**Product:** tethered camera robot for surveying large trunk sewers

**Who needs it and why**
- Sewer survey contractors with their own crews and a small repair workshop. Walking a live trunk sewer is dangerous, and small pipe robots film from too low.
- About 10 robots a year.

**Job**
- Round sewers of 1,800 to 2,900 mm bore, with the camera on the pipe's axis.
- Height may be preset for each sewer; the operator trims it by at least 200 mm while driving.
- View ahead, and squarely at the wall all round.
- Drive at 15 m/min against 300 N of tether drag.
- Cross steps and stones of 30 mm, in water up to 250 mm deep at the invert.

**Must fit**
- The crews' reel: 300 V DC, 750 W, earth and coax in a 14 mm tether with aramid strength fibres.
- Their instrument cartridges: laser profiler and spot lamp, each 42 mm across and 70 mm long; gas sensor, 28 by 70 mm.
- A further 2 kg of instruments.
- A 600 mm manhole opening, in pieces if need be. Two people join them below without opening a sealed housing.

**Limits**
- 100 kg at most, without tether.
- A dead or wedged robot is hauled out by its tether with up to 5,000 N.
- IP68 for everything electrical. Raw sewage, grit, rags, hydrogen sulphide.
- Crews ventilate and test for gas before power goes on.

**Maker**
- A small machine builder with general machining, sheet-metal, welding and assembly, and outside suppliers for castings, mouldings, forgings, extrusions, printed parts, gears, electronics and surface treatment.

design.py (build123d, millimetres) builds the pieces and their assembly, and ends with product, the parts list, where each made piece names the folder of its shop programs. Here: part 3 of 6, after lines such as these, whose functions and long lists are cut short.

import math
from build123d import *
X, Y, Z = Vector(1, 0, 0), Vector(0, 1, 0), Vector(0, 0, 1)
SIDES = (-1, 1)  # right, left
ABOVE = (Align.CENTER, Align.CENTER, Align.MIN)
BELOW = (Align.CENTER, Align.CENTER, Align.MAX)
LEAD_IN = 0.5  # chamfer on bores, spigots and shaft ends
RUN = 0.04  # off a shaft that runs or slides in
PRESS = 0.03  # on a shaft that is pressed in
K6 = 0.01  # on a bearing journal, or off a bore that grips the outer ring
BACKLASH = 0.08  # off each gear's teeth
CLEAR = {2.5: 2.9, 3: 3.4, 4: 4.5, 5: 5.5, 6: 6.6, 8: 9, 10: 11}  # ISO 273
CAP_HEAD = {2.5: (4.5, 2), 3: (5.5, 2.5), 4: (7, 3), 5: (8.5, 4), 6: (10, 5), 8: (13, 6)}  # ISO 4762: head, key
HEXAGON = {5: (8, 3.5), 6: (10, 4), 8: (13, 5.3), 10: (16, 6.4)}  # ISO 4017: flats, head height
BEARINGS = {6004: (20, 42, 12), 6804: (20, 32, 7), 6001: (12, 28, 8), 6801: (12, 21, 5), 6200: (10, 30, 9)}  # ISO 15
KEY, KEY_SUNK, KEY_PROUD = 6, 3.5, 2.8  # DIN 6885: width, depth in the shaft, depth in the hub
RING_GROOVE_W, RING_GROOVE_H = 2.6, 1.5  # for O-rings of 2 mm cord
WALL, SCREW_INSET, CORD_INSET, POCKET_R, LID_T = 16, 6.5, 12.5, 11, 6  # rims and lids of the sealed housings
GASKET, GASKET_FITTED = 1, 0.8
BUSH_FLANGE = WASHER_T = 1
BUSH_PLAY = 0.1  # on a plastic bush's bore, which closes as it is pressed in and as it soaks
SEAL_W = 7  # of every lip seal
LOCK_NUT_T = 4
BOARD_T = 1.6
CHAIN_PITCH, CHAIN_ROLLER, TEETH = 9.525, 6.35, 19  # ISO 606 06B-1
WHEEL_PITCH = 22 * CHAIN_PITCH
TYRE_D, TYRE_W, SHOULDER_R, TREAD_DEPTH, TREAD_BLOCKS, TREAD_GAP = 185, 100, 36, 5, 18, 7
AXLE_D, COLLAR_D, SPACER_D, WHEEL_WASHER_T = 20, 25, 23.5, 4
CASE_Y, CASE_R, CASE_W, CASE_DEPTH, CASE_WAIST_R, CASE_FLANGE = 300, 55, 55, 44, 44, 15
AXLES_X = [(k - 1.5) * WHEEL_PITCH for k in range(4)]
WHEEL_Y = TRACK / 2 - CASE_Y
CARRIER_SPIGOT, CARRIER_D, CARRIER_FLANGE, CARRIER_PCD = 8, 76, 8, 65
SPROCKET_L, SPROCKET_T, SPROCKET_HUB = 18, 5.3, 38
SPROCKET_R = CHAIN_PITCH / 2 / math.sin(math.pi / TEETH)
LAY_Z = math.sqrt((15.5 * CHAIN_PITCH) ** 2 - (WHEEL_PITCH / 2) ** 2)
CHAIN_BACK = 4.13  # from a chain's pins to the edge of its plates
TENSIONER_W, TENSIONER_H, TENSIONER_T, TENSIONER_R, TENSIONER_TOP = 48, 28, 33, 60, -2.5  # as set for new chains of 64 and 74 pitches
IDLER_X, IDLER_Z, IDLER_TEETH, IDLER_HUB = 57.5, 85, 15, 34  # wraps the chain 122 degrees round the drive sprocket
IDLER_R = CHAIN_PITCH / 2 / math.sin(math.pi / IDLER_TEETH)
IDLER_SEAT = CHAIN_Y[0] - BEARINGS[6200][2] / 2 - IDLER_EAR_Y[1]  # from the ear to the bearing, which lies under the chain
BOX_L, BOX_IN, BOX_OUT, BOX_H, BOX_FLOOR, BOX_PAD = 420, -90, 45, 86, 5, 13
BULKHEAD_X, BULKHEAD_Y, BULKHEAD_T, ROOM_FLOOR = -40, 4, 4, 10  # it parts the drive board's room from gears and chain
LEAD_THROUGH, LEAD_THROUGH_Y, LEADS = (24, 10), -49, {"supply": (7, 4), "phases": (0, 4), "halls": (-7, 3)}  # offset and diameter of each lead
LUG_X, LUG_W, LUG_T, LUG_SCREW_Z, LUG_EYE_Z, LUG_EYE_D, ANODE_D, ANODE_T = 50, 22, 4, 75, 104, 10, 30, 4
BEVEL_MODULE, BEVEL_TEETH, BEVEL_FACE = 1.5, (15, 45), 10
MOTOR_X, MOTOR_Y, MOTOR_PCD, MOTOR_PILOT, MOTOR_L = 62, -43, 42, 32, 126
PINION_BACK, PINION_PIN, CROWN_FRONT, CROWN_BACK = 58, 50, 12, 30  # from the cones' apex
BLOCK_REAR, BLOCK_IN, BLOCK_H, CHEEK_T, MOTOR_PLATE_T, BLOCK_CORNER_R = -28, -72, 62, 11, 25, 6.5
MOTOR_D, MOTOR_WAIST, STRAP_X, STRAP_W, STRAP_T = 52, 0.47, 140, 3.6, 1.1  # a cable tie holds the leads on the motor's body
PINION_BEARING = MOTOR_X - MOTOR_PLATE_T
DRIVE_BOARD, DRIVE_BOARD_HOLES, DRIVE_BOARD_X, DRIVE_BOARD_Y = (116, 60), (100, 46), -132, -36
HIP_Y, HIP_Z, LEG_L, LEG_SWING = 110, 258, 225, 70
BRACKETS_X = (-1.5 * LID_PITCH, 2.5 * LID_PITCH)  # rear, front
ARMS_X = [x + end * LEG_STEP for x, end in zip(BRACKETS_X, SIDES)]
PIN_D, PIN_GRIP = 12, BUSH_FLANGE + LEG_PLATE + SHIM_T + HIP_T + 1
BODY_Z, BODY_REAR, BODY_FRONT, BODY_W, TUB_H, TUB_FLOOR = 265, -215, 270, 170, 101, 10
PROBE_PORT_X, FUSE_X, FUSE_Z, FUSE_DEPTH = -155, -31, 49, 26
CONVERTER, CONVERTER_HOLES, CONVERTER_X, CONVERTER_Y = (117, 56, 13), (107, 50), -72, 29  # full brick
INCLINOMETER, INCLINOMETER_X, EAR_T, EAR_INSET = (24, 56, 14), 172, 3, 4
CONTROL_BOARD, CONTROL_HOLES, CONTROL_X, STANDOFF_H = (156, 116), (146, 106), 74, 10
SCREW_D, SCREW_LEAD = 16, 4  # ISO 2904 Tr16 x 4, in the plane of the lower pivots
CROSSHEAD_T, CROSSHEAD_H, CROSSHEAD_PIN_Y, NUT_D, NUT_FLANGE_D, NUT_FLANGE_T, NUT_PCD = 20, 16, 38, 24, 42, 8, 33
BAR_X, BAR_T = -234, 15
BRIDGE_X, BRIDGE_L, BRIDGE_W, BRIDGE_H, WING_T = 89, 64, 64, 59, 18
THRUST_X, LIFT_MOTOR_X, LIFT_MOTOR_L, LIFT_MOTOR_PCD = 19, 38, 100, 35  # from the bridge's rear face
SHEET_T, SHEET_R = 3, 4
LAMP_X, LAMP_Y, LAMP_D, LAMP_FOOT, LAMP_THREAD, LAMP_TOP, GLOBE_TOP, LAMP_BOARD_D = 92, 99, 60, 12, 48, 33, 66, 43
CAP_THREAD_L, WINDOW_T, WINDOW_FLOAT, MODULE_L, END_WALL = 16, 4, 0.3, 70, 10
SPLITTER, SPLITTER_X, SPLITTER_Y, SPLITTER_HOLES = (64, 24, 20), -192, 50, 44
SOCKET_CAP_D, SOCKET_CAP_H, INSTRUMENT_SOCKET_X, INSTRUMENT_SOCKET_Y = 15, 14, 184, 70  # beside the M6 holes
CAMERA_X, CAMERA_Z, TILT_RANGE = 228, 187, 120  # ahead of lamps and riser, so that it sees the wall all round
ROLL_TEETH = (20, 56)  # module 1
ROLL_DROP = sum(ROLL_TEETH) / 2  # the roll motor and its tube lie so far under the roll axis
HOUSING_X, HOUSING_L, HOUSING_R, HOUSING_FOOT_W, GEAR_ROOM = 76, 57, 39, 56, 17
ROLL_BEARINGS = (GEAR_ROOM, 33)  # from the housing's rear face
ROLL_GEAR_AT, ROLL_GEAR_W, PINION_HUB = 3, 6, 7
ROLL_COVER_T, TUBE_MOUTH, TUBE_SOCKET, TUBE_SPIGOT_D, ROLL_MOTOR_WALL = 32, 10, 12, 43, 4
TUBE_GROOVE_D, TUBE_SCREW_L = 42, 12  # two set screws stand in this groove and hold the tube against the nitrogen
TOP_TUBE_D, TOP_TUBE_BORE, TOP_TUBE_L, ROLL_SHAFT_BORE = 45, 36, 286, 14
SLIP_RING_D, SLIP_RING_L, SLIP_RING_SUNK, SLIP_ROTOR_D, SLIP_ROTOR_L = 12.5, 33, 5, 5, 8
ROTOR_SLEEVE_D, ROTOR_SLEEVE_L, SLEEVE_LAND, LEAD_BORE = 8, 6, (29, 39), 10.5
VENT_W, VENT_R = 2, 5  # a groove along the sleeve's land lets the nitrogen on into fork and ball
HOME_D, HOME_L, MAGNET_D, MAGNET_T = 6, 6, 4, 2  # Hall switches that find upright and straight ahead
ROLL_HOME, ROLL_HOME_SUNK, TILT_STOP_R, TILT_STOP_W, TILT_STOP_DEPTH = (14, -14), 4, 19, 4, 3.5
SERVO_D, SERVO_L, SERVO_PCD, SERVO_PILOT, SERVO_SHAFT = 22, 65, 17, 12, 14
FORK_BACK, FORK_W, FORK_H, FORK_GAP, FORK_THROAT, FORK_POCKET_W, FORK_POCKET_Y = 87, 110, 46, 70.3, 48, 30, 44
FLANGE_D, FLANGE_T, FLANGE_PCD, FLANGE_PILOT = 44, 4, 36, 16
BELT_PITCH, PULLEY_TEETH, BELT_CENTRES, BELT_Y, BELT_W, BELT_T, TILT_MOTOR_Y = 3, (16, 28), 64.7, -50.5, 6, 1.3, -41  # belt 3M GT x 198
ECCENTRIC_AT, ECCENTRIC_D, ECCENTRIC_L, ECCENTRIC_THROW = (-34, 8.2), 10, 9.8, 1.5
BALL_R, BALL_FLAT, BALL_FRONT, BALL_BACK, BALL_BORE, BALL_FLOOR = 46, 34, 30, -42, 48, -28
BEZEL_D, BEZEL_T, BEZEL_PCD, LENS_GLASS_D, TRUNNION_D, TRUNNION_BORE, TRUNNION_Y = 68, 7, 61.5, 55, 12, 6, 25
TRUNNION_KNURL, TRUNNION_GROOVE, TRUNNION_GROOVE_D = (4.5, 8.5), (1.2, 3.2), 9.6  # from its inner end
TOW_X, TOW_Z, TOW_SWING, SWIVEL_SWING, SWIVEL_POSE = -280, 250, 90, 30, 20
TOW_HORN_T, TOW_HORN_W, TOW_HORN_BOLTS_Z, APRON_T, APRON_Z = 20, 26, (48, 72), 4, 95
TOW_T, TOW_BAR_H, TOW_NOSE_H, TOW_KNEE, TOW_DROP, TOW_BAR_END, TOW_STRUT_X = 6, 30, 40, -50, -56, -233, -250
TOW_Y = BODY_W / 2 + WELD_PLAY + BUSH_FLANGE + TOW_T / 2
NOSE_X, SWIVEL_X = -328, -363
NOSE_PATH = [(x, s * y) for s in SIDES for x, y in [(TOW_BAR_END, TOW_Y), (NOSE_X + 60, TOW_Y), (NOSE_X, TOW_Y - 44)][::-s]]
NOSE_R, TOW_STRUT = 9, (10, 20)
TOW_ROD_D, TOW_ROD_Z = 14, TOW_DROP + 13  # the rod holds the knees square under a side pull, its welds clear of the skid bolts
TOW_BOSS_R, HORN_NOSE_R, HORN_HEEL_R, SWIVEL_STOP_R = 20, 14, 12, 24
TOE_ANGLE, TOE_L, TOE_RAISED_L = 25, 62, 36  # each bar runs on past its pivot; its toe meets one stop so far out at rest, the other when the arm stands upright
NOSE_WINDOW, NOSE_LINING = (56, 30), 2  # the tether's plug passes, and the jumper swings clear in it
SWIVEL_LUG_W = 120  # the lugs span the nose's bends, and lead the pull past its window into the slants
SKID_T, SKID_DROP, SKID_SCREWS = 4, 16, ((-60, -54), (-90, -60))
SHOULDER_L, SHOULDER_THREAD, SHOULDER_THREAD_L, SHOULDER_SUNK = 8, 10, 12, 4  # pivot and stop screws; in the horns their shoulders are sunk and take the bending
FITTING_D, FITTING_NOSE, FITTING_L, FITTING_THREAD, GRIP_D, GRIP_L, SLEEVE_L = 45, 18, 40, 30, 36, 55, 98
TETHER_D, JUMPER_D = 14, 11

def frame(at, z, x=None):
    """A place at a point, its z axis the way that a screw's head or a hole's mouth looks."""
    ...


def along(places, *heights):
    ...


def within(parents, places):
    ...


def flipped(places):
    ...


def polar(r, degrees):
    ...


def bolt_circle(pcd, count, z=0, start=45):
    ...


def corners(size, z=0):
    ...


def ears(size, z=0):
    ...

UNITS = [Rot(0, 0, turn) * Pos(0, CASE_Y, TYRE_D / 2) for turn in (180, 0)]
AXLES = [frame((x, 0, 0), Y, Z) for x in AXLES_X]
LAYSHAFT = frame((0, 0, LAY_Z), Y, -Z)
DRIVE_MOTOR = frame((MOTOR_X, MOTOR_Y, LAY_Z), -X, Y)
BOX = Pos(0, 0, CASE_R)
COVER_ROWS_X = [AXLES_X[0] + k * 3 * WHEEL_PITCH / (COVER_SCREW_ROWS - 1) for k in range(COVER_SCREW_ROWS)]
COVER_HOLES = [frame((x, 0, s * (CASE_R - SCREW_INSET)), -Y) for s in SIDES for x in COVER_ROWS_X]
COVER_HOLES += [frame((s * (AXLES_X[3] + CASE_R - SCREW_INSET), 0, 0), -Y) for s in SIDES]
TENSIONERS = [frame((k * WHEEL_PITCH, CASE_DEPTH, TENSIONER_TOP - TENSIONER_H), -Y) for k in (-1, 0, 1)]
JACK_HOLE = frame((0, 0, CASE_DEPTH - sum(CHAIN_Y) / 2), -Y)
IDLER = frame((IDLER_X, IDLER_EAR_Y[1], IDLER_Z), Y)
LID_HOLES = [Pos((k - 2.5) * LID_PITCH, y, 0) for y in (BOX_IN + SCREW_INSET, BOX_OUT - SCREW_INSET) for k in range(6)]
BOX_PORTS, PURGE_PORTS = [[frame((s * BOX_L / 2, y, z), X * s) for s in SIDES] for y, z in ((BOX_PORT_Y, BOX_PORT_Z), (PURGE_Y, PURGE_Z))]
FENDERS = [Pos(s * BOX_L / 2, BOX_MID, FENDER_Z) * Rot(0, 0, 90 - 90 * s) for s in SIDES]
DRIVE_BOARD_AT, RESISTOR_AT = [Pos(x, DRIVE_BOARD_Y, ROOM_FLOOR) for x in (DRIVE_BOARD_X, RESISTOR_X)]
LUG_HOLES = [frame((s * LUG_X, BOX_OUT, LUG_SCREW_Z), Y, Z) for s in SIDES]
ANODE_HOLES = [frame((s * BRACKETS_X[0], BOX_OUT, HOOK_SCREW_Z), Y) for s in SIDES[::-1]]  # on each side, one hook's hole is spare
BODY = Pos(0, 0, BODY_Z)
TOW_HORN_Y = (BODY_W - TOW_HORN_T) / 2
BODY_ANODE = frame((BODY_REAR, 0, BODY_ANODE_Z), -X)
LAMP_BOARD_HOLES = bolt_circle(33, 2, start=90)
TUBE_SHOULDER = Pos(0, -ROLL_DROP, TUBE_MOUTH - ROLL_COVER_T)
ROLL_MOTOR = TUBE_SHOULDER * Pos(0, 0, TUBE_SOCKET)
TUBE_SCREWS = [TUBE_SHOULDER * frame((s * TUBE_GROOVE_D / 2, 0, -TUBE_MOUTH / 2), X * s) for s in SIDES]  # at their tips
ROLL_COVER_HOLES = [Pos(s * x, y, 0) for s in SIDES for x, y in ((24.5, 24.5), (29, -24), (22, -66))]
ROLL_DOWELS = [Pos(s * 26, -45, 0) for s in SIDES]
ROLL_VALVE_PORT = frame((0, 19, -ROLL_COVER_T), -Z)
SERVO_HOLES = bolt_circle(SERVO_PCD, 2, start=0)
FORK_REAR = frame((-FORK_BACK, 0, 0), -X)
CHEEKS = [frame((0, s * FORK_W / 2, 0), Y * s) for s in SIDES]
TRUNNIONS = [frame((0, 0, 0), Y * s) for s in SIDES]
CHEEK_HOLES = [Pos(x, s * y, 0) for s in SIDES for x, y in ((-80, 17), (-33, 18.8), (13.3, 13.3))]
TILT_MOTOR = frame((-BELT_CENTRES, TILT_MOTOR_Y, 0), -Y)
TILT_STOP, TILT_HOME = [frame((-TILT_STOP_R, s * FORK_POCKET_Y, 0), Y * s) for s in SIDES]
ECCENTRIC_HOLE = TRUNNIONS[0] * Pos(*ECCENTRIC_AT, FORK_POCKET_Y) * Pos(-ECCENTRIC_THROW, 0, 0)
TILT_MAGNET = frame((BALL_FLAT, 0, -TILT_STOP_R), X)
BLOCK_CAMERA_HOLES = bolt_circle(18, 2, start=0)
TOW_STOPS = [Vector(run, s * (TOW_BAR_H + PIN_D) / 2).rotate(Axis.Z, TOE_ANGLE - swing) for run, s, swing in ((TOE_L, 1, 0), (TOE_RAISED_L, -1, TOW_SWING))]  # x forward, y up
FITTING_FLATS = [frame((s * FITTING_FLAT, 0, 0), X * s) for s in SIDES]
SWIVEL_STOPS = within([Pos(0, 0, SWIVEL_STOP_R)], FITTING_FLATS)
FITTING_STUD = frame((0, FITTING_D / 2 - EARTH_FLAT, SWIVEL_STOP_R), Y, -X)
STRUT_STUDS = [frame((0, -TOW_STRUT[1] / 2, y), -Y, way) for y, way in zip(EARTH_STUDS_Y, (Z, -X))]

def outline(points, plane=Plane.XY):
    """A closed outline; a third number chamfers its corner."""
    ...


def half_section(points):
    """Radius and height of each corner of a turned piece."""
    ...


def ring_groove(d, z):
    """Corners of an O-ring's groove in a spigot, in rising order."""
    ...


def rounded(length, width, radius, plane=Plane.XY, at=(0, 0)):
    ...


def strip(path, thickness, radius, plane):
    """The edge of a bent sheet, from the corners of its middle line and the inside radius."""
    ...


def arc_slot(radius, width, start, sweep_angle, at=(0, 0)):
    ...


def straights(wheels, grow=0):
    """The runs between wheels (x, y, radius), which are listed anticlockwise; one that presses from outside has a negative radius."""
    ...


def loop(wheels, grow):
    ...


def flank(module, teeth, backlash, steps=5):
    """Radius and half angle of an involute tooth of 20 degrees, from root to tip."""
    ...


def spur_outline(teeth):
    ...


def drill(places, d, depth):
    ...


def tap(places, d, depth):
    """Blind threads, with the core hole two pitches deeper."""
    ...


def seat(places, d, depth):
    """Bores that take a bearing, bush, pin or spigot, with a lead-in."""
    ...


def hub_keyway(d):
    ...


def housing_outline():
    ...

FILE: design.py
def make_roll_cover():
    """Carries the roll motor, the slip ring and the top tube; its joint face is z = 0. The tube's screws lie in a wider mouth, outside its O-ring."""
    with BuildPart() as cover:
        extrude(housing_outline(), ROLL_COVER_T, dir=-Z)
        seat(along(flipped([TUBE_SHOULDER]), TUBE_MOUTH), TOP_TUBE_D + 0.5, TUBE_MOUTH)
        seat(flipped([TUBE_SHOULDER]), TUBE_SPIGOT_D, TUBE_SOCKET)
        drill(flipped(TUBE_SCREWS), 4, HOUSING_R)
        drill([Pos(0, -ROLL_DROP, 0)], 24, ROLL_COVER_T - TUBE_MOUTH - TUBE_SOCKET - ROLL_MOTOR_WALL)
        drill(along([ROLL_MOTOR], ROLL_MOTOR_WALL), SERVO_PILOT + 0.1, ROLL_MOTOR_WALL)
        drill(along(within([ROLL_MOTOR], SERVO_HOLES), ROLL_MOTOR_WALL), CLEAR[2.5], ROLL_MOTOR_WALL)
        drill([Pos()], SLIP_RING_D + 0.1, SLIP_RING_SUNK)
        with BuildSketch():  # a way for the slip ring's leads into the tube
            with Locations((0, -10.5)):
                SlotCenterToCenter(21, 7, rotation=90)
        extrude(amount=-12, mode=Mode.SUBTRACT)
        drill(ROLL_COVER_HOLES, CLEAR[4], ROLL_COVER_T)
        drill(ROLL_DOWELS, 4.1, 7)
        drill([Pos(*ROLL_HOME, 0)], HOME_D + 0.1, ROLL_HOME_SUNK)
        drill([ROLL_VALVE_PORT], 8, 10)
        drill([ROLL_VALVE_PORT], 7, ROLL_COVER_T)
    return cover.part


def make_top_tube():
    r, skin, root, end = (TUBE_SPIGOT_D - RUN) / 2, TOP_TUBE_D / 2, TUBE_GROOVE_D / 2, TOP_TUBE_L + 9
    low, high = [TOP_TUBE_L - TUBE_MOUTH / 2 + s * 2.1 for s in SIDES]
    with BuildPart() as tube:
        revolve(half_section([(8, 0), (skin, 0, 1.5), (skin, low), (root, low), (root, high), (skin, high), (skin, TOP_TUBE_L), (r, TOP_TUBE_L), *ring_groove(TUBE_SPIGOT_D, TOP_TUBE_L + 4), (r, end, LEAD_IN),
                              (TOP_TUBE_BORE / 2, end), (TOP_TUBE_BORE / 2, END_WALL), (8, END_WALL)]), Axis.Z)
    return tube.part


def make_roll_shaft():
    r, shoulder, face = (BEARINGS[6804][0] + K6) / 2, ROLL_BEARINGS[1] + BEARINGS[6804][2], CAMERA_X - FORK_BACK - HOUSING_X
    with BuildPart() as shaft:
        revolve(half_section([(ROLL_SHAFT_BORE / 2, ROLL_GEAR_AT), (r, ROLL_GEAR_AT, LEAD_IN), (r, shoulder), (11, shoulder, 0.3), (11, face - FLANGE_T), (FLANGE_D / 2, face - FLANGE_T, LEAD_IN), (FLANGE_D / 2, face),
                              ((FLANGE_PILOT - RUN) / 2, face), ((FLANGE_PILOT - RUN) / 2, face + 4, LEAD_IN), (LEAD_BORE / 2, face + 4), (LEAD_BORE / 2, SLEEVE_LAND[1]),
                              (ROTOR_SLEEVE_D / 2, SLEEVE_LAND[1]), (ROTOR_SLEEVE_D / 2, SLEEVE_LAND[0]), (ROLL_SHAFT_BORE / 2, SLEEVE_LAND[0])]), Axis.Z)
        Box(VENT_R, VENT_W, face, align=(Align.MIN, Align.CENTER, Align.MIN), mode=Mode.SUBTRACT)
        drill(bolt_circle(FLANGE_PCD, 4, face), CLEAR[3], FLANGE_T)
    return shaft.part


def make_roll_gear():
    length = GEAR_ROOM - ROLL_GEAR_AT
    with BuildPart() as gear:
        extrude(spur_outline(ROLL_TEETH[1]), ROLL_GEAR_W, dir=Z)
        revolve(half_section([(0, 0), (15, 0), (15, length - 1, LEAD_IN), (SPACER_D / 2, length - 1), (SPACER_D / 2, length), (0, length)]), Axis.Z)
        seat([Pos(0, 0, length)], BEARINGS[6804][0] - PRESS - K6, length)
        drill(flipped([Pos(*ROLL_HOME, 0)]), MAGNET_D + 0.1, MAGNET_T)
        with Locations((*ROLL_HOME, MAGNET_T)):
            Cone((MAGNET_D + 0.1) / 2, 0, 0.3 * MAGNET_D, align=ABOVE, mode=Mode.SUBTRACT)  # the drill's point takes spare glue
    return gear.part


def make_roll_pinion():
    with BuildPart() as pinion:
        extrude(spur_outline(ROLL_TEETH[0]), ROLL_GEAR_W + 1, dir=Z)
        Cylinder(6, PINION_HUB, align=BELOW)
        drill([Pos(0, 0, ROLL_GEAR_W + 1)], 4, ROLL_GEAR_W + 1 + PINION_HUB)
        drill([frame((6, 0, -2), X)], 3, 6)
    return pinion.part


def cheek_outline(plane=Plane.XY):
    with BuildSketch(plane) as sketch:
        Rectangle(FORK_BACK, FORK_H, align=(Align.MAX, Align.CENTER))
        fillet(sketch.vertices().group_by(Axis.X)[0], 1)
        Circle(FORK_H / 2)
    return sketch.sketch


def cheek_pocket(plane=Plane.XY):
    return rounded(BELT_CENTRES + FORK_POCKET_W, FORK_POCKET_W, FORK_POCKET_W / 2, plane, (-BELT_CENTRES / 2, 0))


def fork_throat():
    return rounded(2 * FORK_THROAT, FORK_GAP, POCKET_R)


def make_camera_fork():
    """The right cheek holds the belt, the left one the video lead; the tilt motor lies across the base."""
    _, outside, width = BEARINGS[6801]
    with BuildPart() as fork:
        extrude(cheek_outline(Plane.XZ), FORK_W / 2, both=True)
        extrude(fork_throat(), FORK_H, both=True, mode=Mode.SUBTRACT)
        for cheek in CHEEKS:
            extrude(cheek_pocket(Plane(cheek)), FORK_POCKET_Y - FORK_W / 2, mode=Mode.SUBTRACT)
        seat(along(TRUNNIONS, FORK_POCKET_Y), outside - K6, width)
        drill(along(TRUNNIONS, FORK_POCKET_Y), TRUNNION_D + 3.5, width + RING_GROOVE_W)
        drill(CHEEKS, TRUNNION_D + 0.3, FORK_W / 2)
        drill(flipped([TILT_MOTOR]), SERVO_PILOT + 0.1, 5)
        drill(flipped(within([TILT_MOTOR], SERVO_HOLES)), CLEAR[2.5], 5)
        drill([TILT_MOTOR], SERVO_D + 7, FORK_W)
        drill([FORK_REAR], FLANGE_PILOT, 14)
        drill([FORK_REAR], FLANGE_PILOT + 5, RING_GROOVE_H)
        tap(within([FORK_REAR], bolt_circle(FLANGE_PCD, 4)) + within(CHEEKS, CHEEK_HOLES), 3, 7)
        tap([ECCENTRIC_HOLE], 3, 5.5)
        drill([TILT_STOP], 3, FORK_POCKET_Y - FORK_GAP / 2)
        drill([TILT_HOME], HOME_D + 0.1, HOME_L)
    return fork.part


def make_belt_eccentric():
    """Turned about its screw, it takes up 2 mm of belt; turned back, it lets the belt off the large pulley."""
    with BuildPart() as eccentric:
        revolve(half_section([(0, 0), (ECCENTRIC_D / 2, 0), (ECCENTRIC_D / 2, ECCENTRIC_L, LEAD_IN), (0, ECCENTRIC_L)]), Axis.Z)
        drill([Pos(-ECCENTRIC_THROW, 0, ECCENTRIC_L)], 3.2, ECCENTRIC_L)
    return eccentric.part


def make_cheek_cover():
    with BuildPart() as cover:
        extrude(cheek_outline(), SHEET_T)
        drill(along(CHEEK_HOLES, SHEET_T), CLEAR[3], SHEET_T)
    return cover.part


def make_cheek_gasket():
    with BuildPart() as gasket:
        extrude(cheek_outline(), GASKET)
        extrude(cheek_pocket(), GASKET, mode=Mode.SUBTRACT)
        drill(along(CHEEK_HOLES, GASKET), CLEAR[3], GASKET)
    return gasket.part


def make_camera_ball():
    """It looks along z and tilts about x. A screw in the right cheek runs in its arc groove, whose ends are the stops."""
    flats = [frame((s * BALL_FLAT, 0, 0), X * s) for s in SIDES]
    with BuildPart() as ball:
        Sphere(BALL_R)
        Cylinder(BALL_R - 1, 2 * BALL_R, mode=Mode.INTERSECT)  # a band for the lathe's jaws
        with Locations((0, 0, BALL_BACK)):
            Box(2 * BALL_FLAT, 3 * BALL_R, BALL_FRONT - BALL_BACK, align=ABOVE, mode=Mode.INTERSECT)
        drill([Pos(0, 0, BALL_FRONT)], BALL_BORE, BALL_FRONT - BALL_FLOOR)
        drill([Pos(0, 0, BALL_FRONT)], 54, RING_GROOVE_H - WINDOW_FLOAT)
        seat(flats, TRUNNION_D, BALL_FLAT)
        reach = TILT_RANGE - math.degrees((TILT_STOP_W - 3) / 2 / TILT_STOP_R)
        extrude(Plane(frame((-BALL_FLAT, 0, 0), -X, -Z)) * arc_slot(TILT_STOP_R, TILT_STOP_W, -reach, 2 * reach), TILT_STOP_DEPTH, dir=X, mode=Mode.SUBTRACT)
        drill([TILT_MAGNET], MAGNET_D + 0.1, MAGNET_T)
        tap(bolt_circle(BEZEL_PCD, 4, BALL_FRONT), 3, 7)
        drill(along(BLOCK_CAMERA_HOLES, BALL_FLOOR), CLEAR[3], BALL_FLOOR - BALL_BACK)
    return ball.part


def make_camera_bezel():
    lip = WINDOW_FLOAT + WINDOW_T
    with BuildPart() as bezel:
        revolve(half_section([(LENS_GLASS_D / 2 + 0.5, 0), (BEZEL_D / 2, 0), (BEZEL_D / 2, BEZEL_T, LEAD_IN), (22, BEZEL_T, 2), (22, lip), (LENS_GLASS_D / 2 + 0.5, lip)]), Axis.Z)
        drill(bolt_circle(BEZEL_PCD, 4, BEZEL_T), CLEAR[3], BEZEL_T)
    return bezel.part


def trunnion(end):
    """The inner half of its seat carries an O-ring; the outer half is knurled and drives."""
    tight, r, step = (TRUNNION_D + PRESS) / 2, (TRUNNION_D + K6 / 2) / 2, BALL_FLAT + 1 - TRUNNION_Y
    (low, high), root = TRUNNION_GROOVE, TRUNNION_GROOVE_D / 2
    with BuildPart() as pin:
        revolve(half_section([(TRUNNION_BORE / 2, 0), (tight, 0, LEAD_IN), (tight, low), (root, low), (root, high), (tight, high), (tight, step), (r, step + 1), (r, end, LEAD_IN), (TRUNNION_BORE / 2, end)]), Axis.Z)
    return pin.part


def make_idle_trunnion():
    return trunnion(FORK_POCKET_Y + LEAD_IN - TRUNNION_Y)


def make_trunnion():
    end = FORK_W / 2 - 1 - TRUNNION_Y
    with BuildPart() as driven:
        add(trunnion(end))
        with Locations((TRUNNION_D / 2, 0, end)):
            Box(2, TRUNNION_D, 7.5, align=BELOW, mode=Mode.SUBTRACT)  # the flat that the pulley drives
    return driven.part


# ================================================================ tow arm
def make_tow_horn():
    """x forward and y up from the tow arm's pivot. It serves left and right, so both faces have seats for the screws' shoulders; a heel carries the upright stop."""
    wall, floor = BODY_REAR - TOW_X, BODY_Z - TOW_Z
    back, top = wall - TOW_HORN_W, floor + TUB_H + LID_T - 1
    screws = [Pos(at) for at in (Vector(), *TOW_STOPS)]
    with BuildPart() as horn:
        with BuildSketch() as side:
            with BuildLine():
                Polyline((back, floor + 40), (back, top), (wall, top), (wall, floor + 22))
                RadiusArc((wall, floor + 22), polar(HORN_NOSE_R, -70), 110)
                ThreePointArc(*[polar(HORN_NOSE_R, angle) for angle in (-70, 210, 125)])
                RadiusArc(polar(HORN_NOSE_R, 125), (back, floor + 40), -130)
            make_face()
            add(loop([(0, 0, HORN_NOSE_R), (TOW_STOPS[1].X, TOW_STOPS[1].Y, HORN_HEEL_R)], 0))
            fillet(side.vertices().sort_by_distance((HORN_NOSE_R, -HORN_NOSE_R))[0], 10)
        extrude(amount=TOW_HORN_T / 2, both=True)
        drill(along(screws, TOW_HORN_T / 2), SHOULDER_THREAD, TOW_HORN_T)
        drill(along(screws + flipped(screws), TOW_HORN_T / 2), PIN_D, SHOULDER_SUNK)
        drill([frame((back, floor + z, 0), -X) for z in TOW_HORN_BOLTS_Z], CLEAR[8], TOW_HORN_W)
        tap([frame((back, floor + APRON_Z, 0), -X)], 5, 10)
    return horn.part


def make_rear_apron():
    """Ties the horns together above the tether plug."""
    with BuildPart() as apron:
        with BuildSketch():
            with BuildLine():
                Polyline((-BODY_W / 2, -11), (-BODY_W / 2, 11), (BODY_W / 2, 11), (BODY_W / 2, -11))
                ThreePointArc((BODY_W / 2, -11), (0, -19), (-BODY_W / 2, -11))
            make_face()
        extrude(amount=APRON_T, dir=Z)
        drill([Pos(s * TOW_HORN_Y, 0, APRON_T) for s in SIDES], CLEAR[5], APRON_T)
    return apron.part


def make_tow_bar():
    with BuildPart() as bar:
        with BuildSketch():
            for radius in (10, 100):  # the wide bend fills the knee
                add(strip([(0, 0), (TOW_KNEE, TOW_DROP), (TOW_BAR_END, TOW_DROP)], TOW_BAR_H, radius, Plane.XY))
            Circle(TOW_BOSS_R)
            with Locations(polar(TOE_L / 2, TOE_ANGLE)):
                SlotCenterToCenter(TOE_L, TOW_BAR_H, rotation=TOE_ANGLE)
        extrude(amount=TOW_T / 2, both=True)
        drill([Pos(0, 0, TOW_T / 2)], PIN_D + 2, TOW_T)
        drill([Pos(*at, TOW_T / 2) for at in SKID_SCREWS], 6, TOW_T)
    return bar.part


def make_knee_skid():
    """Takes the wear where the tow bar's knee meets the manhole's edge."""
    with BuildPart() as skid:
        extrude(loop([(*at, r) for at, r in zip(SKID_SCREWS, (12, SKID_DROP))], 0), SKID_T / 2, both=True)
        drill([Pos(*at, SKID_T / 2) for at in SKID_SCREWS], CLEAR[6], SKID_T)
    return skid.part

def make_tow_nose():
    with BuildPart() as nose:
        extrude(strip(NOSE_PATH, TOW_T, NOSE_R, Plane.XY), TOW_NOSE_H / 2, both=True)
        extrude(rounded(*NOSE_WINDOW, NOSE_WINDOW[1] / 2, Plane.YZ.offset(NOSE_X)), TOW_T, both=True, mode=Mode.SUBTRACT)
    return nose.part


def make_tow_rod():
    with BuildPart() as rod:
        Cylinder(TOW_ROD_D / 2, 2 * TOW_Y - TOW_T)
    return rod.part


def make_tow_strut():
    with BuildPart() as strut:
        Box(*TOW_STRUT, 2 * TOW_Y - TOW_T)
        tap(STRUT_STUDS, 4, 6)
    return strut.part


def make_swivel_lug():
    """The ends of its arc slot stop the swivel; they are drawn in by the stop screw's play."""
    reach, swing = NOSE_X - SWIVEL_X + 9, SWIVEL_SWING - 0.4
    with BuildPart() as lug:
        with BuildSketch():
            add(outline([(0, -16), (reach, -SWIVEL_LUG_W / 2, 3), (reach, SWIVEL_LUG_W / 2, 3), (0, 16)]))
            add(loop([(0, 0, 16), *[(*polar(SWIVEL_STOP_R, 180 + s * swing), PIN_D) for s in SIDES]], 0))
            add(arc_slot(SWIVEL_STOP_R, 2 * PIN_D, 180 - swing, 2 * swing))
            add(arc_slot(SWIVEL_STOP_R, PIN_D + 0.3, 180 - swing, 2 * swing), mode=Mode.SUBTRACT)
        extrude(amount=TOW_T)
        drill([Pos(0, 0, TOW_T)], PIN_D + 2, TOW_T)
    return lug.part


def make_tether_fitting():
    """z runs aft from the swivel axis."""
    bore, neck = JUMPER_D / 2 + 0.25, FITTING_THREAD / 2 - 1.2
    with BuildPart() as fitting:
        revolve(half_section([(bore, -FITTING_NOSE), (FITTING_D / 2, -FITTING_NOSE, 4), (FITTING_D / 2, FITTING_L, 3), (neck, FITTING_L), (neck, FITTING_L + 3),
                              (FITTING_THREAD / 2, FITTING_L + 3), (FITTING_THREAD / 2, FITTING_L + CAP_THREAD_L, 1), (bore, FITTING_L + CAP_THREAD_L)]), Axis.Z)
        drill([frame((0, 0, -FITTING_NOSE), -Z)], JUMPER_D + 2, 8)  # for the jumper's grommet
        with Locations(*FITTING_FLATS, FITTING_STUD):
            Box(FITTING_D, 3 * FITTING_L, 10, align=ABOVE, mode=Mode.SUBTRACT)
        drill(FITTING_FLATS + SWIVEL_STOPS, SHOULDER_THREAD, TOW_NOSE_H / 2)
        tap([FITTING_STUD], 4, 6)
    return fitting.part


def make_tether_cone():
    """The tether's aramid is spread over it and wedged by the nut; the core is potted in its bore. Fibre and resin are left out"""
    with BuildPart() as cone:
        revolve(half_section([(JUMPER_D / 2 + 0.25, 0), (12.5, 0), (12.5, 2), (8.5, 24), (JUMPER_D / 2 + 0.25, 24)]), Axis.Z)
    return cone.part


def make_tether_nut():
    r, bore, thread, cone = GRIP_D / 2, TETHER_D / 2 + 0.25, FITTING_THREAD / 2, CAP_THREAD_L + 1
    with BuildPart() as nut:
        revolve(half_section([(thread, 0), (r, 0, LEAD_IN), (r, GRIP_L - 12), (r + 2, GRIP_L - 12, LEAD_IN), (r + 2, GRIP_L, 1), (11, GRIP_L),
                              (11, GRIP_L + 4), (10, GRIP_L + 4), (10, GRIP_L + 9), (11, GRIP_L + 9), (11, GRIP_L + 14, 1), (bore, GRIP_L + 14),  # a barb for the sleeve
                              (bore, cone + 24.75), (8, cone + 24.75), (12.5, cone), (thread + 0.3, cone), (thread + 0.3, cone - 4), (thread, cone - 4)]), Axis.Z)
        with Locations(*[(s * (r + 5), 0, GRIP_L - 6) for s in SIDES]):
            Box(10, GRIP_D, 12, mode=Mode.SUBTRACT)  # spanner flats
    return nut.part


# ================================================================ circuit boards
def bare_board(size, holes):
    with BuildPart() as board:
        extrude(rounded(*size, 3), BOARD_T)
        drill(corners(holes, BOARD_T), 3.2, BOARD_T)
    return board.part


def make_control_board():
    return bare_board(CONTROL_BOARD, CONTROL_HOLES)


def make_drive_board():
    return bare_board(DRIVE_BOARD, DRIVE_BOARD_HOLES)


def make_lamp_board():
    with BuildPart() as board:
        Cylinder(LAMP_BOARD_D / 2, BOARD_T, align=ABOVE)
        drill(along(LAMP_BOARD_HOLES, BOARD_T), 3.2, BOARD_T)
        drill([Pos(0, 0, BOARD_T)], 6, BOARD_T)
    return board.part


# ================================================================ bought parts, drawn to their sizes
def hexagon(flats, z=0):
    with BuildSketch(Plane.XY.offset(z)) as sketch:
        RegularPolygon(flats / 2, 6, major_radius=False)
    return sketch.sketch


def turned(*points):
    with BuildPart() as part:
        revolve(half_section(list(points)), Axis.Z)
    return part.part


def shank(d, length):
    return [(0, -length), (d / 2, -length, min(0.12 * d, 0.6)), (d / 2, 0)]


def make_cap_screw(d, length):
    head, key = CAP_HEAD[d]
    with BuildPart() as screw:
        revolve(half_section([*shank(d, length), (head / 2, 0), (head / 2, d, 0.1 * d), (0, d)]), Axis.Z)
        extrude(hexagon(key, d), -0.55 * d, mode=Mode.SUBTRACT)
    return screw.part


def make_button_screw(d, length):
    with BuildPart() as screw:
        revolve(half_section([*shank(d, length), (0.95 * d, 0), (0.95 * d, 0.1 * d), (0.7 * d, 0.4 * d), (0.4 * d, 0.55 * d), (0, 0.55 * d)]), Axis.Z)
        extrude(hexagon(2 * d / 3, 0.55 * d), -d / 3, mode=Mode.SUBTRACT)
    return screw.part


def make_bolt(d, length):
    with BuildPart() as bolt:
        revolve(half_section([*shank(d, length), (0, 0)]), Axis.Z)
        extrude(hexagon(HEXAGON[d][0]), HEXAGON[d][1])
    return bolt.part


def make_nut(d, height):
    with BuildPart() as nut:
        extrude(hexagon(HEXAGON[d][0]), height)
        drill([Pos(0, 0, height)], d, height)
    return nut.part


def make_set_screw(d, length):
    with BuildPart() as screw:
        revolve(half_section([*shank(d, length), (0, 0)]), Axis.Z)
        extrude(hexagon(d / 2), -d / 2, mode=Mode.SUBTRACT)
    return screw.part


def make_shoulder_screw(length):
    with BuildPart() as screw:
        r, top = (PIN_D - RUN) / 2, length + 8
        revolve(half_section([*shank(SHOULDER_THREAD, SHOULDER_THREAD_L), (r, 0), (r, length), (9, length), (9, top, 0.8), (0, top)]), Axis.Z)
        extrude(hexagon(6, top), -5, mode=Mode.SUBTRACT)
    return screw.part


def make_washer(bore, outside, thickness):
    return turned((bore / 2, 0), (outside / 2, 0), (outside / 2, thickness), (bore / 2, thickness))


def make_slotted_nut():
    with BuildPart() as nut:
        revolve(half_section([(6, 0), (8.5, 0), (11, 1.4), (11, LOCK_NUT_T), (6, LOCK_NUT_T)]), Axis.Z)
        with PolarLocations(11, 4):
            Box(4, 3, LOCK_NUT_T, align=ABOVE, mode=Mode.SUBTRACT)
    return nut.part


def make_ring_terminal():
    with BuildPart() as terminal:
        extrude(rounded(8, 12, 3.9, at=(0, -2)), WASHER_T)
        with Locations(frame((0, -6, 2), -Y)):
            Cylinder(2, 8, align=ABOVE)
        drill([Pos(0, 0, WASHER_T)], 4.3, WASHER_T)
    return terminal.part


def make_dowel(d, length):
    return turned((0, 0), (d / 2 + K6, 0, 0.1 * d), (d / 2 + K6, length, 0.1 * d), (0, length))


def make_disc(d, thickness):
    return turned((0, 0), (d / 2, 0, 0.3), (d / 2, thickness, 0.3), (0, thickness))


def make_bush(bore, length, play=BUSH_PLAY):
    r, inside = bore / 2, (bore + play) / 2
    return turned((inside, BUSH_FLANGE - length), (r + 1.02, BUSH_FLANGE - length, 0.4), (r + 1.02, 0), (r + 4, 0), (r + 4, BUSH_FLANGE), (inside, BUSH_FLANGE, 0.3))


def make_inner_ring(number):
    bore, outside, width = BEARINGS[number]
    land = bore / 2 + 0.16 * (outside - bore)
    return turned((bore / 2, 0, 0.3), (land, 0), (land, width), (bore / 2, width, 0.3))


def make_outer_ring(number):
    """With the balls and both sealing discs."""
    bore, outside, width = BEARINGS[number]
    lip, land = bore / 2 + 0.16 * (outside - bore) + 0.03, outside / 2 - 0.14 * (outside - bore)
    return turned((lip, 0.4), (land, 0.4), (land, 0), (outside / 2, 0, 0.3), (outside / 2, width, 0.3), (land, width), (land, width - 0.4), (lip, width - 0.4))


def make_lip_seal(shaft, outside):
    """Its back is z = 0; it holds the pressure that comes from its open side."""
    r, rim = shaft / 2, outside / 2 + 0.1
    return turned((r, 0.2), (r + 1.5, 0), (rim, 0, 0.5), (rim, SEAL_W, 0.5), (rim - 1.8, SEAL_W), (rim - 1.8, 2), (r + 2.2, 2), (r + 2.4, 6.6), (r + 1.5, 6.6), (r - 0.1, 5), (r + 1.4, 2), (r, 0.8))


def make_o_ring(bore, cord):
    with BuildPart() as ring:
        Torus((bore + cord) / 2, cord / 2)
    return ring.part


def make_cord_ring(length, width, radius, cord):
    """An O-ring as it lies in its groove."""
    path = rounded(length, width, radius).wire()
    with BuildPart() as ring:
        with BuildSketch(Plane(origin=path @ 0, z_dir=path % 0)):
            Circle(cord / 2)
        sweep(path=path)
    return ring.part


def make_circlip(groove_d, thickness, width):
    with BuildPart() as clip:
        with BuildSketch():
            with Locations((0, 0.2 * width)):
                Circle(groove_d / 2 + 0.8 * width)
            Rectangle(4 * width, groove_d / 2 + 1.4 * width, align=(Align.CENTER, Align.MAX))
            Circle(groove_d / 2, mode=Mode.SUBTRACT)
            Rectangle(1.2 * width, groove_d, align=(Align.CENTER, Align.MAX), mode=Mode.SUBTRACT)
        extrude(amount=thickness)
    return clip.part


def make_key(length):
    with BuildPart() as key:
        extrude(rounded(length, KEY, KEY / 2), KEY)
    return key.part


def tooth_gaps(teeth, pitch_r):
    """One of them points along x."""
    with BuildSketch() as gap:
        with BuildLine():
            root = CenterArc((0, 0), 0.51 * CHAIN_ROLLER, 115, 130)
            Polyline(root @ 0, (3, 5), (3, -5), root @ 1)
        make_face()
    with BuildSketch() as gaps:
        with PolarLocations(pitch_r, teeth):
            add(gap.sketch)
    return gaps.sketch


def make_sprocket():
    """Its hub lies on z = 0; the keyway points along x."""
    tip, low = SPROCKET_R + 2, SPROCKET_L - SPROCKET_T
    with BuildPart() as sprocket:
        revolve(half_section([(AXLE_D / 2 + K6, 0), (SPROCKET_HUB / 2, 0, 1), (SPROCKET_HUB / 2, low), (tip, low, 1.2), (tip, SPROCKET_L, 1.2), (AXLE_D / 2 + K6, SPROCKET_L)]), Axis.Z)
        extrude(tooth_gaps(TEETH, SPROCKET_R), SPROCKET_L, dir=Z, mode=Mode.SUBTRACT)
        hub_keyway(AXLE_D)
    return sprocket.part


def make_idler():
    """A sprocket on the outer ring of a sealed ball bearing."""
    _, outside, width = BEARINGS[6200]
    bore, hub, tip, low, high = outside / 2 - 1, IDLER_HUB / 2, IDLER_R + 2, (width - SPROCKET_T) / 2, (width + SPROCKET_T) / 2
    with BuildPart() as idler:
        add(make_outer_ring(6200))
        revolve(half_section([(bore, 0), (hub, 0, LEAD_IN), (hub, low), (tip, low, 1.2), (tip, high, 1.2), (hub, high), (hub, width, LEAD_IN), (bore, width)]), Axis.Z)
        extrude(tooth_gaps(IDLER_TEETH, IDLER_R), width, dir=Z, mode=Mode.SUBTRACT)
    return idler.part


def chain_pins(wheels):
    runs, pins, tooth = straights(wheels), [], 360 / TEETH
    leaves = runs[0][0] - Vector(*wheels[0][:2])
    lead = (90 - math.degrees(math.atan2(leaves.Y, leaves.X))) % tooth / tooth * CHAIN_PITCH  # a tooth gap points up
    for (start, end), (onward, far), (x, y, r) in zip(runs, runs[1:] + runs[:1], wheels[1:] + wheels[:1]):
        run, centre = (end - start).length, Vector(x, y)
        step = math.degrees(2 * math.asin(CHAIN_PITCH / 2 / r))
        wrap = (end - start).get_angle(far - onward)
        wrap = (360 - wrap if (end - start).cross(far - onward).Z * r < 0 else wrap) / abs(step) * CHAIN_PITCH
        while lead < run + wrap:
            pins.append(start + (end - start) * lead / run if lead < run else centre + (end - centre).rotate(Axis.Z, (lead - run) / CHAIN_PITCH * step))
            lead += CHAIN_PITCH
        lead -= run + wrap
    return pins


def make_chain(wheels):
    """Rollers between two rows of plates, round sprockets and guides; the plates are drawn as one band"""
    band = loop(wheels, CHAIN_BACK) - loop(wheels, -CHAIN_BACK)
    with BuildPart() as chain:
        extrude(band, 5.4, both=True)
        extrude(band, 2.86, both=True, mode=Mode.SUBTRACT)
        with Locations(*chain_pins(wheels)):
            Cylinder(CHAIN_ROLLER / 2, 5.72)
    return chain.part


def lower_run(rear, front):
    """Two axles' sprockets and the tensioner between them."""
    return [(rear, 0, SPROCKET_R), ((rear + front) / 2, TENSIONER_TOP - TENSIONER_R, -TENSIONER_R - CHAIN_BACK), (front, 0, SPROCKET_R)]


def make_end_chain():
    return make_chain(lower_run(0, WHEEL_PITCH))


MIDDLE_RUN = lower_run(*AXLES_X[1:3]) + [(IDLER_X, IDLER_Z, -IDLER_R), (0, LAY_Z, SPROCKET_R)]


def make_middle_chain():
    return make_chain(MIDDLE_RUN)


def bevel_gear(teeth, mate, hub):
    """Straight teeth on their root cone; the apex is the origin, a tooth points along x."""
    cone = math.atan2(teeth, mate)
    distance = BEVEL_MODULE * math.hypot(teeth, mate) / 2
    small = 1 - BEVEL_FACE / distance
    back = Plane(origin=(0, 0, distance / math.cos(cone)), x_dir=(math.cos(cone), 0, -math.sin(cone)), z_dir=(math.sin(cone), 0, math.cos(cone)))
    side = flank(BEVEL_MODULE, teeth / math.cos(cone), BACKLASH, 4)
    heel = [back.from_local_coords(polar(r, s * half)) for s in SIDES for r, half in [(side[0][0] - 0.8, side[0][1]), *side[1:]][::-s]]
    tooth = Solid.make_loft([Wire.make_polygon([p * k for p in heel]) for k in (1, small)], True)
    root = back.from_local_coords((side[0][0], 0))
    with BuildPart() as gear:
        revolve(half_section([(root.X * k, root.Z * k) for k in (small - 0.01, 1.01)] + hub), Axis.Z)
        with PolarLocations(0, teeth):
            add(tooth)
    return gear.part


def make_bevel_pinion():
    """Its hub runs in a bearing close behind the teeth, so the motor's shaft carries only torque."""
    r, collar = (BEARINGS[6804][0] + K6) / 2, SPACER_D / 2
    with BuildPart() as pinion:
        add(bevel_gear(*BEVEL_TEETH, [(collar, PINION_BEARING - 1.5), (collar, PINION_BEARING), (r, PINION_BEARING), (r, PINION_BACK, LEAD_IN), (5, PINION_BACK), (5, 24.5)]))
        drill([frame((0, collar, PINION_PIN), Y)], 3, SPACER_D)
    return pinion.part


def make_bevel_wheel():
    with BuildPart() as wheel:
        bore = AXLE_D / 2 + K6
        add(bevel_gear(*BEVEL_TEETH[::-1], [(32, 18), (16, 18), (16, CROWN_BACK), (bore, CROWN_BACK), (bore, CROWN_FRONT), (22, CROWN_FRONT)]), rotation=(0, 0, 180 / BEVEL_TEETH[1] - 90))
        hub_keyway(AXLE_D)
    return wheel.part


def make_gear_motor(d, length, pilot, shaft, holes, thread):
    """Planetary head, motor and encoder cap; the mounting face is z = 0."""
    with BuildPart() as motor:
        revolve(half_section([(0, -length), (0.44 * d, -length, 1), (0.44 * d, -0.88 * length), (MOTOR_WAIST * d, -0.88 * length), (MOTOR_WAIST * d, -0.45 * length), (d / 2, -0.45 * length),
                              (d / 2, 0, 0.4), (pilot / 2 - 0.02, 0), (pilot / 2 - 0.02, 2, 0.3), (shaft / 2 + 0.03, 2), (shaft / 2 + 0.03, -10), (0, -10)]), Axis.Z)
        drill(holes, thread, 2 * thread + 1)
    return motor.part


def make_motor_shaft(d, length, pin=None):
    with BuildPart() as shaft:
        revolve(half_section([(0, -10), (d / 2, -10), (d / 2, length, 0.4), (0, length)]), Axis.Z)
        if pin:
            drill([frame((0, d / 2, pin), Y)], 3, d)
        else:
            with Locations((d / 2, 0, 4)):
                Box(d / 4, d, length, align=ABOVE, mode=Mode.SUBTRACT)
    return shaft.part


def make_lead_screw():
    """z runs forward from the bridge's rear face; the motor's flatted shaft plugs into its end."""
    rear, end = BAR_X + BAR_T + BUSH_FLANGE + 0.5 - BRIDGE_X, LIFT_MOTOR_X - 4.5
    with BuildPart() as screw:
        revolve(half_section([(0, rear - 14), (4.98, rear - 14, LEAD_IN), (4.98, rear), (SCREW_D / 2, rear, 1), (SCREW_D / 2, -2), (7.5, -2), (7.5, THRUST_X, LEAD_IN), (6, THRUST_X),
                              (6, end, 0.3), (0, end)]), Axis.Z)
        with BuildSketch(Plane.XY.offset(end)):
            Circle(4.01)
            with Locations((4.01, 0)):
                Rectangle(2, 8, mode=Mode.SUBTRACT)
        extrude(amount=-14, mode=Mode.SUBTRACT)
    return screw.part


def make_lead_nut():
    with BuildPart() as nut:
        revolve(half_section([(SCREW_D / 2 + 0.03, -CROSSHEAD_T), (NUT_D / 2 - 0.02, -CROSSHEAD_T, LEAD_IN), (NUT_D / 2 - 0.02, 0), (NUT_FLANGE_D / 2, 0),
                              (NUT_FLANGE_D / 2, NUT_FLANGE_T, LEAD_IN), (SCREW_D / 2 + 0.03, NUT_FLANGE_T)]), Axis.Z)
        drill(bolt_circle(NUT_PCD, 4, NUT_FLANGE_T), CLEAR[4], NUT_FLANGE_T)
    return nut.part


def pulley_r(teeth):
    return teeth * BELT_PITCH / (2 * math.pi) - 0.38


def make_pulley(teeth, bore, flat, flange=0):
    """Its teeth are left out"""
    r, half = pulley_r(teeth), BELT_W / 2 + 0.1
    with BuildPart() as pulley:
        Cylinder(r, 2 * half + 1)
        with Locations(*[(0, 0, s * (half + 0.25)) for s in SIDES]):
            Cylinder(r + flange, 0.5)
        with BuildSketch():
            Circle((bore + RUN) / 2)
            with Locations((bore / 2, 0)):
                Rectangle(2 * flat, bore, mode=Mode.SUBTRACT)
        extrude(amount=BELT_W, both=True, mode=Mode.SUBTRACT)
    return pulley.part


def make_belt():
    wheels = [(-BELT_CENTRES, 0, pulley_r(PULLEY_TEETH[0])), (0, 0, pulley_r(PULLEY_TEETH[1])), (*ECCENTRIC_AT, -ECCENTRIC_D / 2 - BELT_T)]
    band = loop(wheels, BELT_T) - loop(wheels, 0)
    with BuildPart() as belt:
        extrude(band, BELT_W / 2, both=True)
    return belt.part


def make_fitting(thread, length, flats, stem, height, bore=0):
    """Whatever screws into a port on a hexagon: gland, socket, valve, nipple or pilot lamp."""
    with BuildPart() as fitting:
        revolve(half_section([(0, -length), (thread / 2, -length, LEAD_IN), (thread / 2, 1), (stem / 2, 1), (stem / 2, height, stem / 8), (0, height)]), Axis.Z)
        extrude(hexagon(flats), 4)
        if bore:
            drill([Pos(0, 0, height)], bore, height + length)
    return fitting.part


PLUG_AXIS, PLUG_REACH, STRAIGHT_PLUG_L, TETHER_PLUG_L = 27, 24, 36, 92


def make_angled_plug(thread):
    r = thread / 2
    with BuildPart() as plug:
        revolve(half_section([(r, 4), (10, 4, 1), (10, 17, 1), (8, 17), (8, PLUG_AXIS + 8, 3), (0, PLUG_AXIS + 8), (0, 14), (r, 14)]), Axis.Z)
        with Locations(frame((0, 0, PLUG_AXIS), X)):
            Cone(6.5, 5, PLUG_REACH, align=ABOVE)
    return plug.part


def make_straight_plug(thread):
    r = thread / 2
    return turned((r, 4), (r + 2, 4, 0.5), (r + 2, 16, 0.5), (r + 1, 16), (r + 1, 26), (r - 1.5, STRAIGHT_PLUG_L), (0, STRAIGHT_PLUG_L), (0, 14), (r, 14))


def make_fuse_holder():
    with BuildPart() as holder:
        revolve(half_section([(0, -FUSE_DEPTH), (5, -FUSE_DEPTH, LEAD_IN), (5, -10), (6, -9), (6, 0), (10, 0), (10, 3, LEAD_IN), (8.5, 3), (8.5, 15, 1.5), (0, 15)]), Axis.Z)
        with Locations((0, 0, 15)):
            Box(12, 1.5, 2, align=BELOW, mode=Mode.SUBTRACT)
    return holder.part


def make_lead_through():
    width, height = LEAD_THROUGH
    with BuildPart() as block:
        with Locations((0, -0.75, 0)):
            Box(width + 3, height + 1.5, BULKHEAD_T + 4)
        Box(width + 3, height + 3, BULKHEAD_T, mode=Mode.SUBTRACT)
        Box(width, height, BULKHEAD_T)
        for offset, d in LEADS.values():
            drill([Pos(offset, 0, BULKHEAD_T)], d + 0.2, 2 * BULKHEAD_T)
    return block.part


def make_motor_tie():
    """Round the motor's body and the leads that lie on top of it."""
    r = MOTOR_WAIST * MOTOR_D
    wheels = [(0, 0, r), (0, r - 11.5, 16)]
    band = loop(wheels, STRAP_T) - loop(wheels, 0)
    with BuildPart() as tie:
        extrude(band, STRAP_W / 2, both=True)
        with Locations(Rot(0, 0, 15) * Pos(r + 2.5, 0, 0)):
            Box(4, 6, STRAP_W + 2)
    return tie.part


def make_edge_lining():
    length, width = NOSE_WINDOW
    shape = lambda grow: rounded(length + 2 * grow, width + 2 * grow, width / 2 + grow)
    with BuildPart() as lining:
        extrude(shape(NOSE_LINING), TOW_T / 2 + 1.5, both=True)
        extrude(shape(NOSE_LINING) - shape(0), TOW_T / 2, both=True, mode=Mode.SUBTRACT)
        extrude(shape(-NOSE_LINING), TOW_T, both=True, mode=Mode.SUBTRACT)
    return lining.part


def make_rotor_sleeve():
    """Drives the slip ring's rotor but lets it float, and pulls out with it."""
    r = ROTOR_SLEEVE_D / 2 + 0.1
    return turned((SLIP_ROTOR_D / 2, 0), (r, 0), (r, ROTOR_SLEEVE_L, 1), (SLIP_ROTOR_D / 2, ROTOR_SLEEVE_L))


def make_anode():
    return turned((CLEAR[6] / 2, 0), (ANODE_D / 2, 0), (ANODE_D / 2, ANODE_T, 2), (CLEAR[6] / 2, ANODE_T))


def make_tether_plug():
    return turned((9, 4), (14, 4, 1), (14, 26, 1), (12, 26), (12, 76), (10, 76), (10, 80), (11.5, 80), (11.5, TETHER_PLUG_L, 2), (0, TETHER_PLUG_L), (0, 18), (9, 18))


def make_tether_sleeve():
    return turned((10.8, 0), (16, 0, 1), (15.5, 16), (9, SLEEVE_L), (TETHER_D / 2 + 0.1, SLEEVE_L), (TETHER_D / 2 + 0.1, 14), (10.8, 14), (10.8, 8.8), (10, 8.8), (10, 4.2), (10.8, 4.2))


def make_boot(d, length, gland, lead):
    """A rubber bend relief that is pushed over a gland's dome."""
    return turned((0.47 * gland, 4), (d / 2, 4, 1.5), (d / 2, 0.55 * length, 3), (lead / 2 + 3, length), (lead / 2 + 0.1, length), (lead / 2 + 0.1, 20), (0.47 * gland, 20))


def make_pillar(flats, height, stud, stud_l, tapped, depth):
    with BuildPart() as pillar:
        extrude(hexagon(flats), height)
        Cylinder(stud / 2, stud_l, align=BELOW)
        drill([Pos(0, 0, height)], tapped, depth)
    return pillar.part


def make_converter():
    with BuildPart() as converter:
        extrude(rounded(*CONVERTER[:2], 2), CONVERTER[2])
        drill(corners(CONVERTER_HOLES, CONVERTER[2]), CLEAR[3], CONVERTER[2])
        with Locations(*corners((CONVERTER_HOLES[0], 8), CONVERTER[2])):
            Cylinder(1, 5, align=ABOVE)
    return converter.part


def make_module(size):
    """A cased unit with a fixing ear at each end."""
    with BuildPart() as module:
        extrude(rounded(*size[:2], 3), EAR_T)
        extrude(rounded(size[0], size[1] - 4 * EAR_INSET, 2), size[2])
        drill(ears(size, EAR_T), CLEAR[3], EAR_T)
    return module.part


def make_splitter():
    with BuildPart() as splitter:
        extrude(rounded(*SPLITTER[:2], 5), SPLITTER[2])
        fillet(splitter.edges().group_by(Axis.Z)[-1], 3)
        drill(bolt_circle(SPLITTER_HOLES, 2, SPLITTER[2], 0), CLEAR[4], SPLITTER[2])
    return splitter.part


def make_instrument_socket():
    """A block like the splitters', with a capped socket on top."""
    with BuildPart() as socket:
        add(make_splitter())
        with Locations((0, 0, SPLITTER[2])):
            Cylinder(SOCKET_CAP_D / 2, SOCKET_CAP_H, align=ABOVE)
    return socket.part


def make_instrument(bore):
    """A cartridge that sits between the tube's step and its window."""
    return turned((0, 0), (bore / 2 - 0.1, 0, 0.3), (bore / 2 - 0.1, MODULE_L), (bore / 2 - 3, MODULE_L), (bore / 4, MODULE_L - 8), (0, MODULE_L - 5))


def make_block_camera():
    with BuildPart() as camera:
        extrude(rounded(30, 34, 3), 42)
        revolve(half_section([(0, 42), (14.5, 42), (14.5, 56, 0.5), (12, 56), (9, 53), (0, 55)]), Axis.Z)
        drill(flipped(BLOCK_CAMERA_HOLES), 3, 7)
    return camera.part


# ================================================================ assembly
COUNT = {}


def placed(name, piece, places):
    COUNT[name] = len(places)
    return [place * piece for place in places]


def copies(*names, part=0, of=1):
    """All copies of the pieces named, or one of so many equal shares of them."""
    return [f"{name}-{k + 1}" for name in names for k in range(COUNT[name] * part // of, COUNT[name] * (part + 1) // of)]


if __name__ == "__main__":
    axles, layshafts, boxes, motors = [within(UNITS, places) for places in (AXLES, [LAYSHAFT], [BOX], [DRIVE_MOTOR])]
    end_axles, middle_axles = within(UNITS, AXLES[::3]), within(UNITS, AXLES[1:3])
    wheels, carriers = along(axles, WHEEL_Y), along(axles, CASE_W)
    outer_bearings, inner_bearings = along(carriers, -CARRIER_SPIGOT), along(axles, -BEARINGS[6004][2])
    pinions = flipped(along(motors, MOTOR_X))
    drive_standoffs, drive_boards = within(within(boxes, [DRIVE_BOARD_AT]), corners(DRIVE_BOARD_HOLES)), along(within(boxes, [DRIVE_BOARD_AT]), STANDOFF_H)
    resistors, idler_pins, block_tops = within(boxes, [RESISTOR_AT]), within(UNITS, [IDLER]), along(boxes, BOX_PAD + BLOCK_H)
    roller = min((pin - Vector(IDLER_X, IDLER_Z) for pin in chain_pins(MIDDLE_RUN)), key=abs)  # one that lies in the idler's teeth
    idlers = along(within(idler_pins, [Rot(0, 0, -math.degrees(math.atan2(roller.Y, roller.X)))]), IDLER_SEAT)
    tensioners = within(UNITS, TENSIONERS)
    jacks = within(tensioners, [JACK_HOLE])
    lugs, anodes = [[box * hole for box, hole in zip(boxes, holes)] for holes in (LUG_HOLES, ANODE_HOLES)]
    anodes.append(BODY * BODY_ANODE)
    rear_ports, front_ports = [[box * BOX_PORTS[(k + end) % 2] for k, box in enumerate(boxes)] for end in (1, 0)]
    heels, noses = [[box * FENDERS[(k + end) % 2] for k, box in enumerate(boxes)] for end in (1, 0)]
    unit_plugs = within(rear_ports, [Rot(0, 0, 180)])
    cover_holes, lid_holes = along(within(UNITS, COVER_HOLES), LID_T), along(within(boxes, LID_HOLES), BOX_H + LID_T)
    under_tail = lambda p: p.position.X < COVER_ROWS_X[1] + 1 and p.position.Z > TYRE_D / 2 + 1
    under_toe = lambda p: min(abs(p.position.X - x) for x in BRACKETS_X) < 1 and abs(p.position.Y) < CASE_Y

    leg_plate = lambda x, s, y: frame((x, s * y, HIP_Z), X * s, Y * s)
    hip_axes = [frame((x, s * HIP_Y, HIP_Z), X * end) for s in SIDES for x, end in zip(ARMS_X, SIDES)]  # z from the arm into the plate
    camber_axes = [frame((x, s * (HIP_Y + LEG_L), HIP_Z), X * -end) for s in SIDES for x, end in zip(ARMS_X, SIDES)]
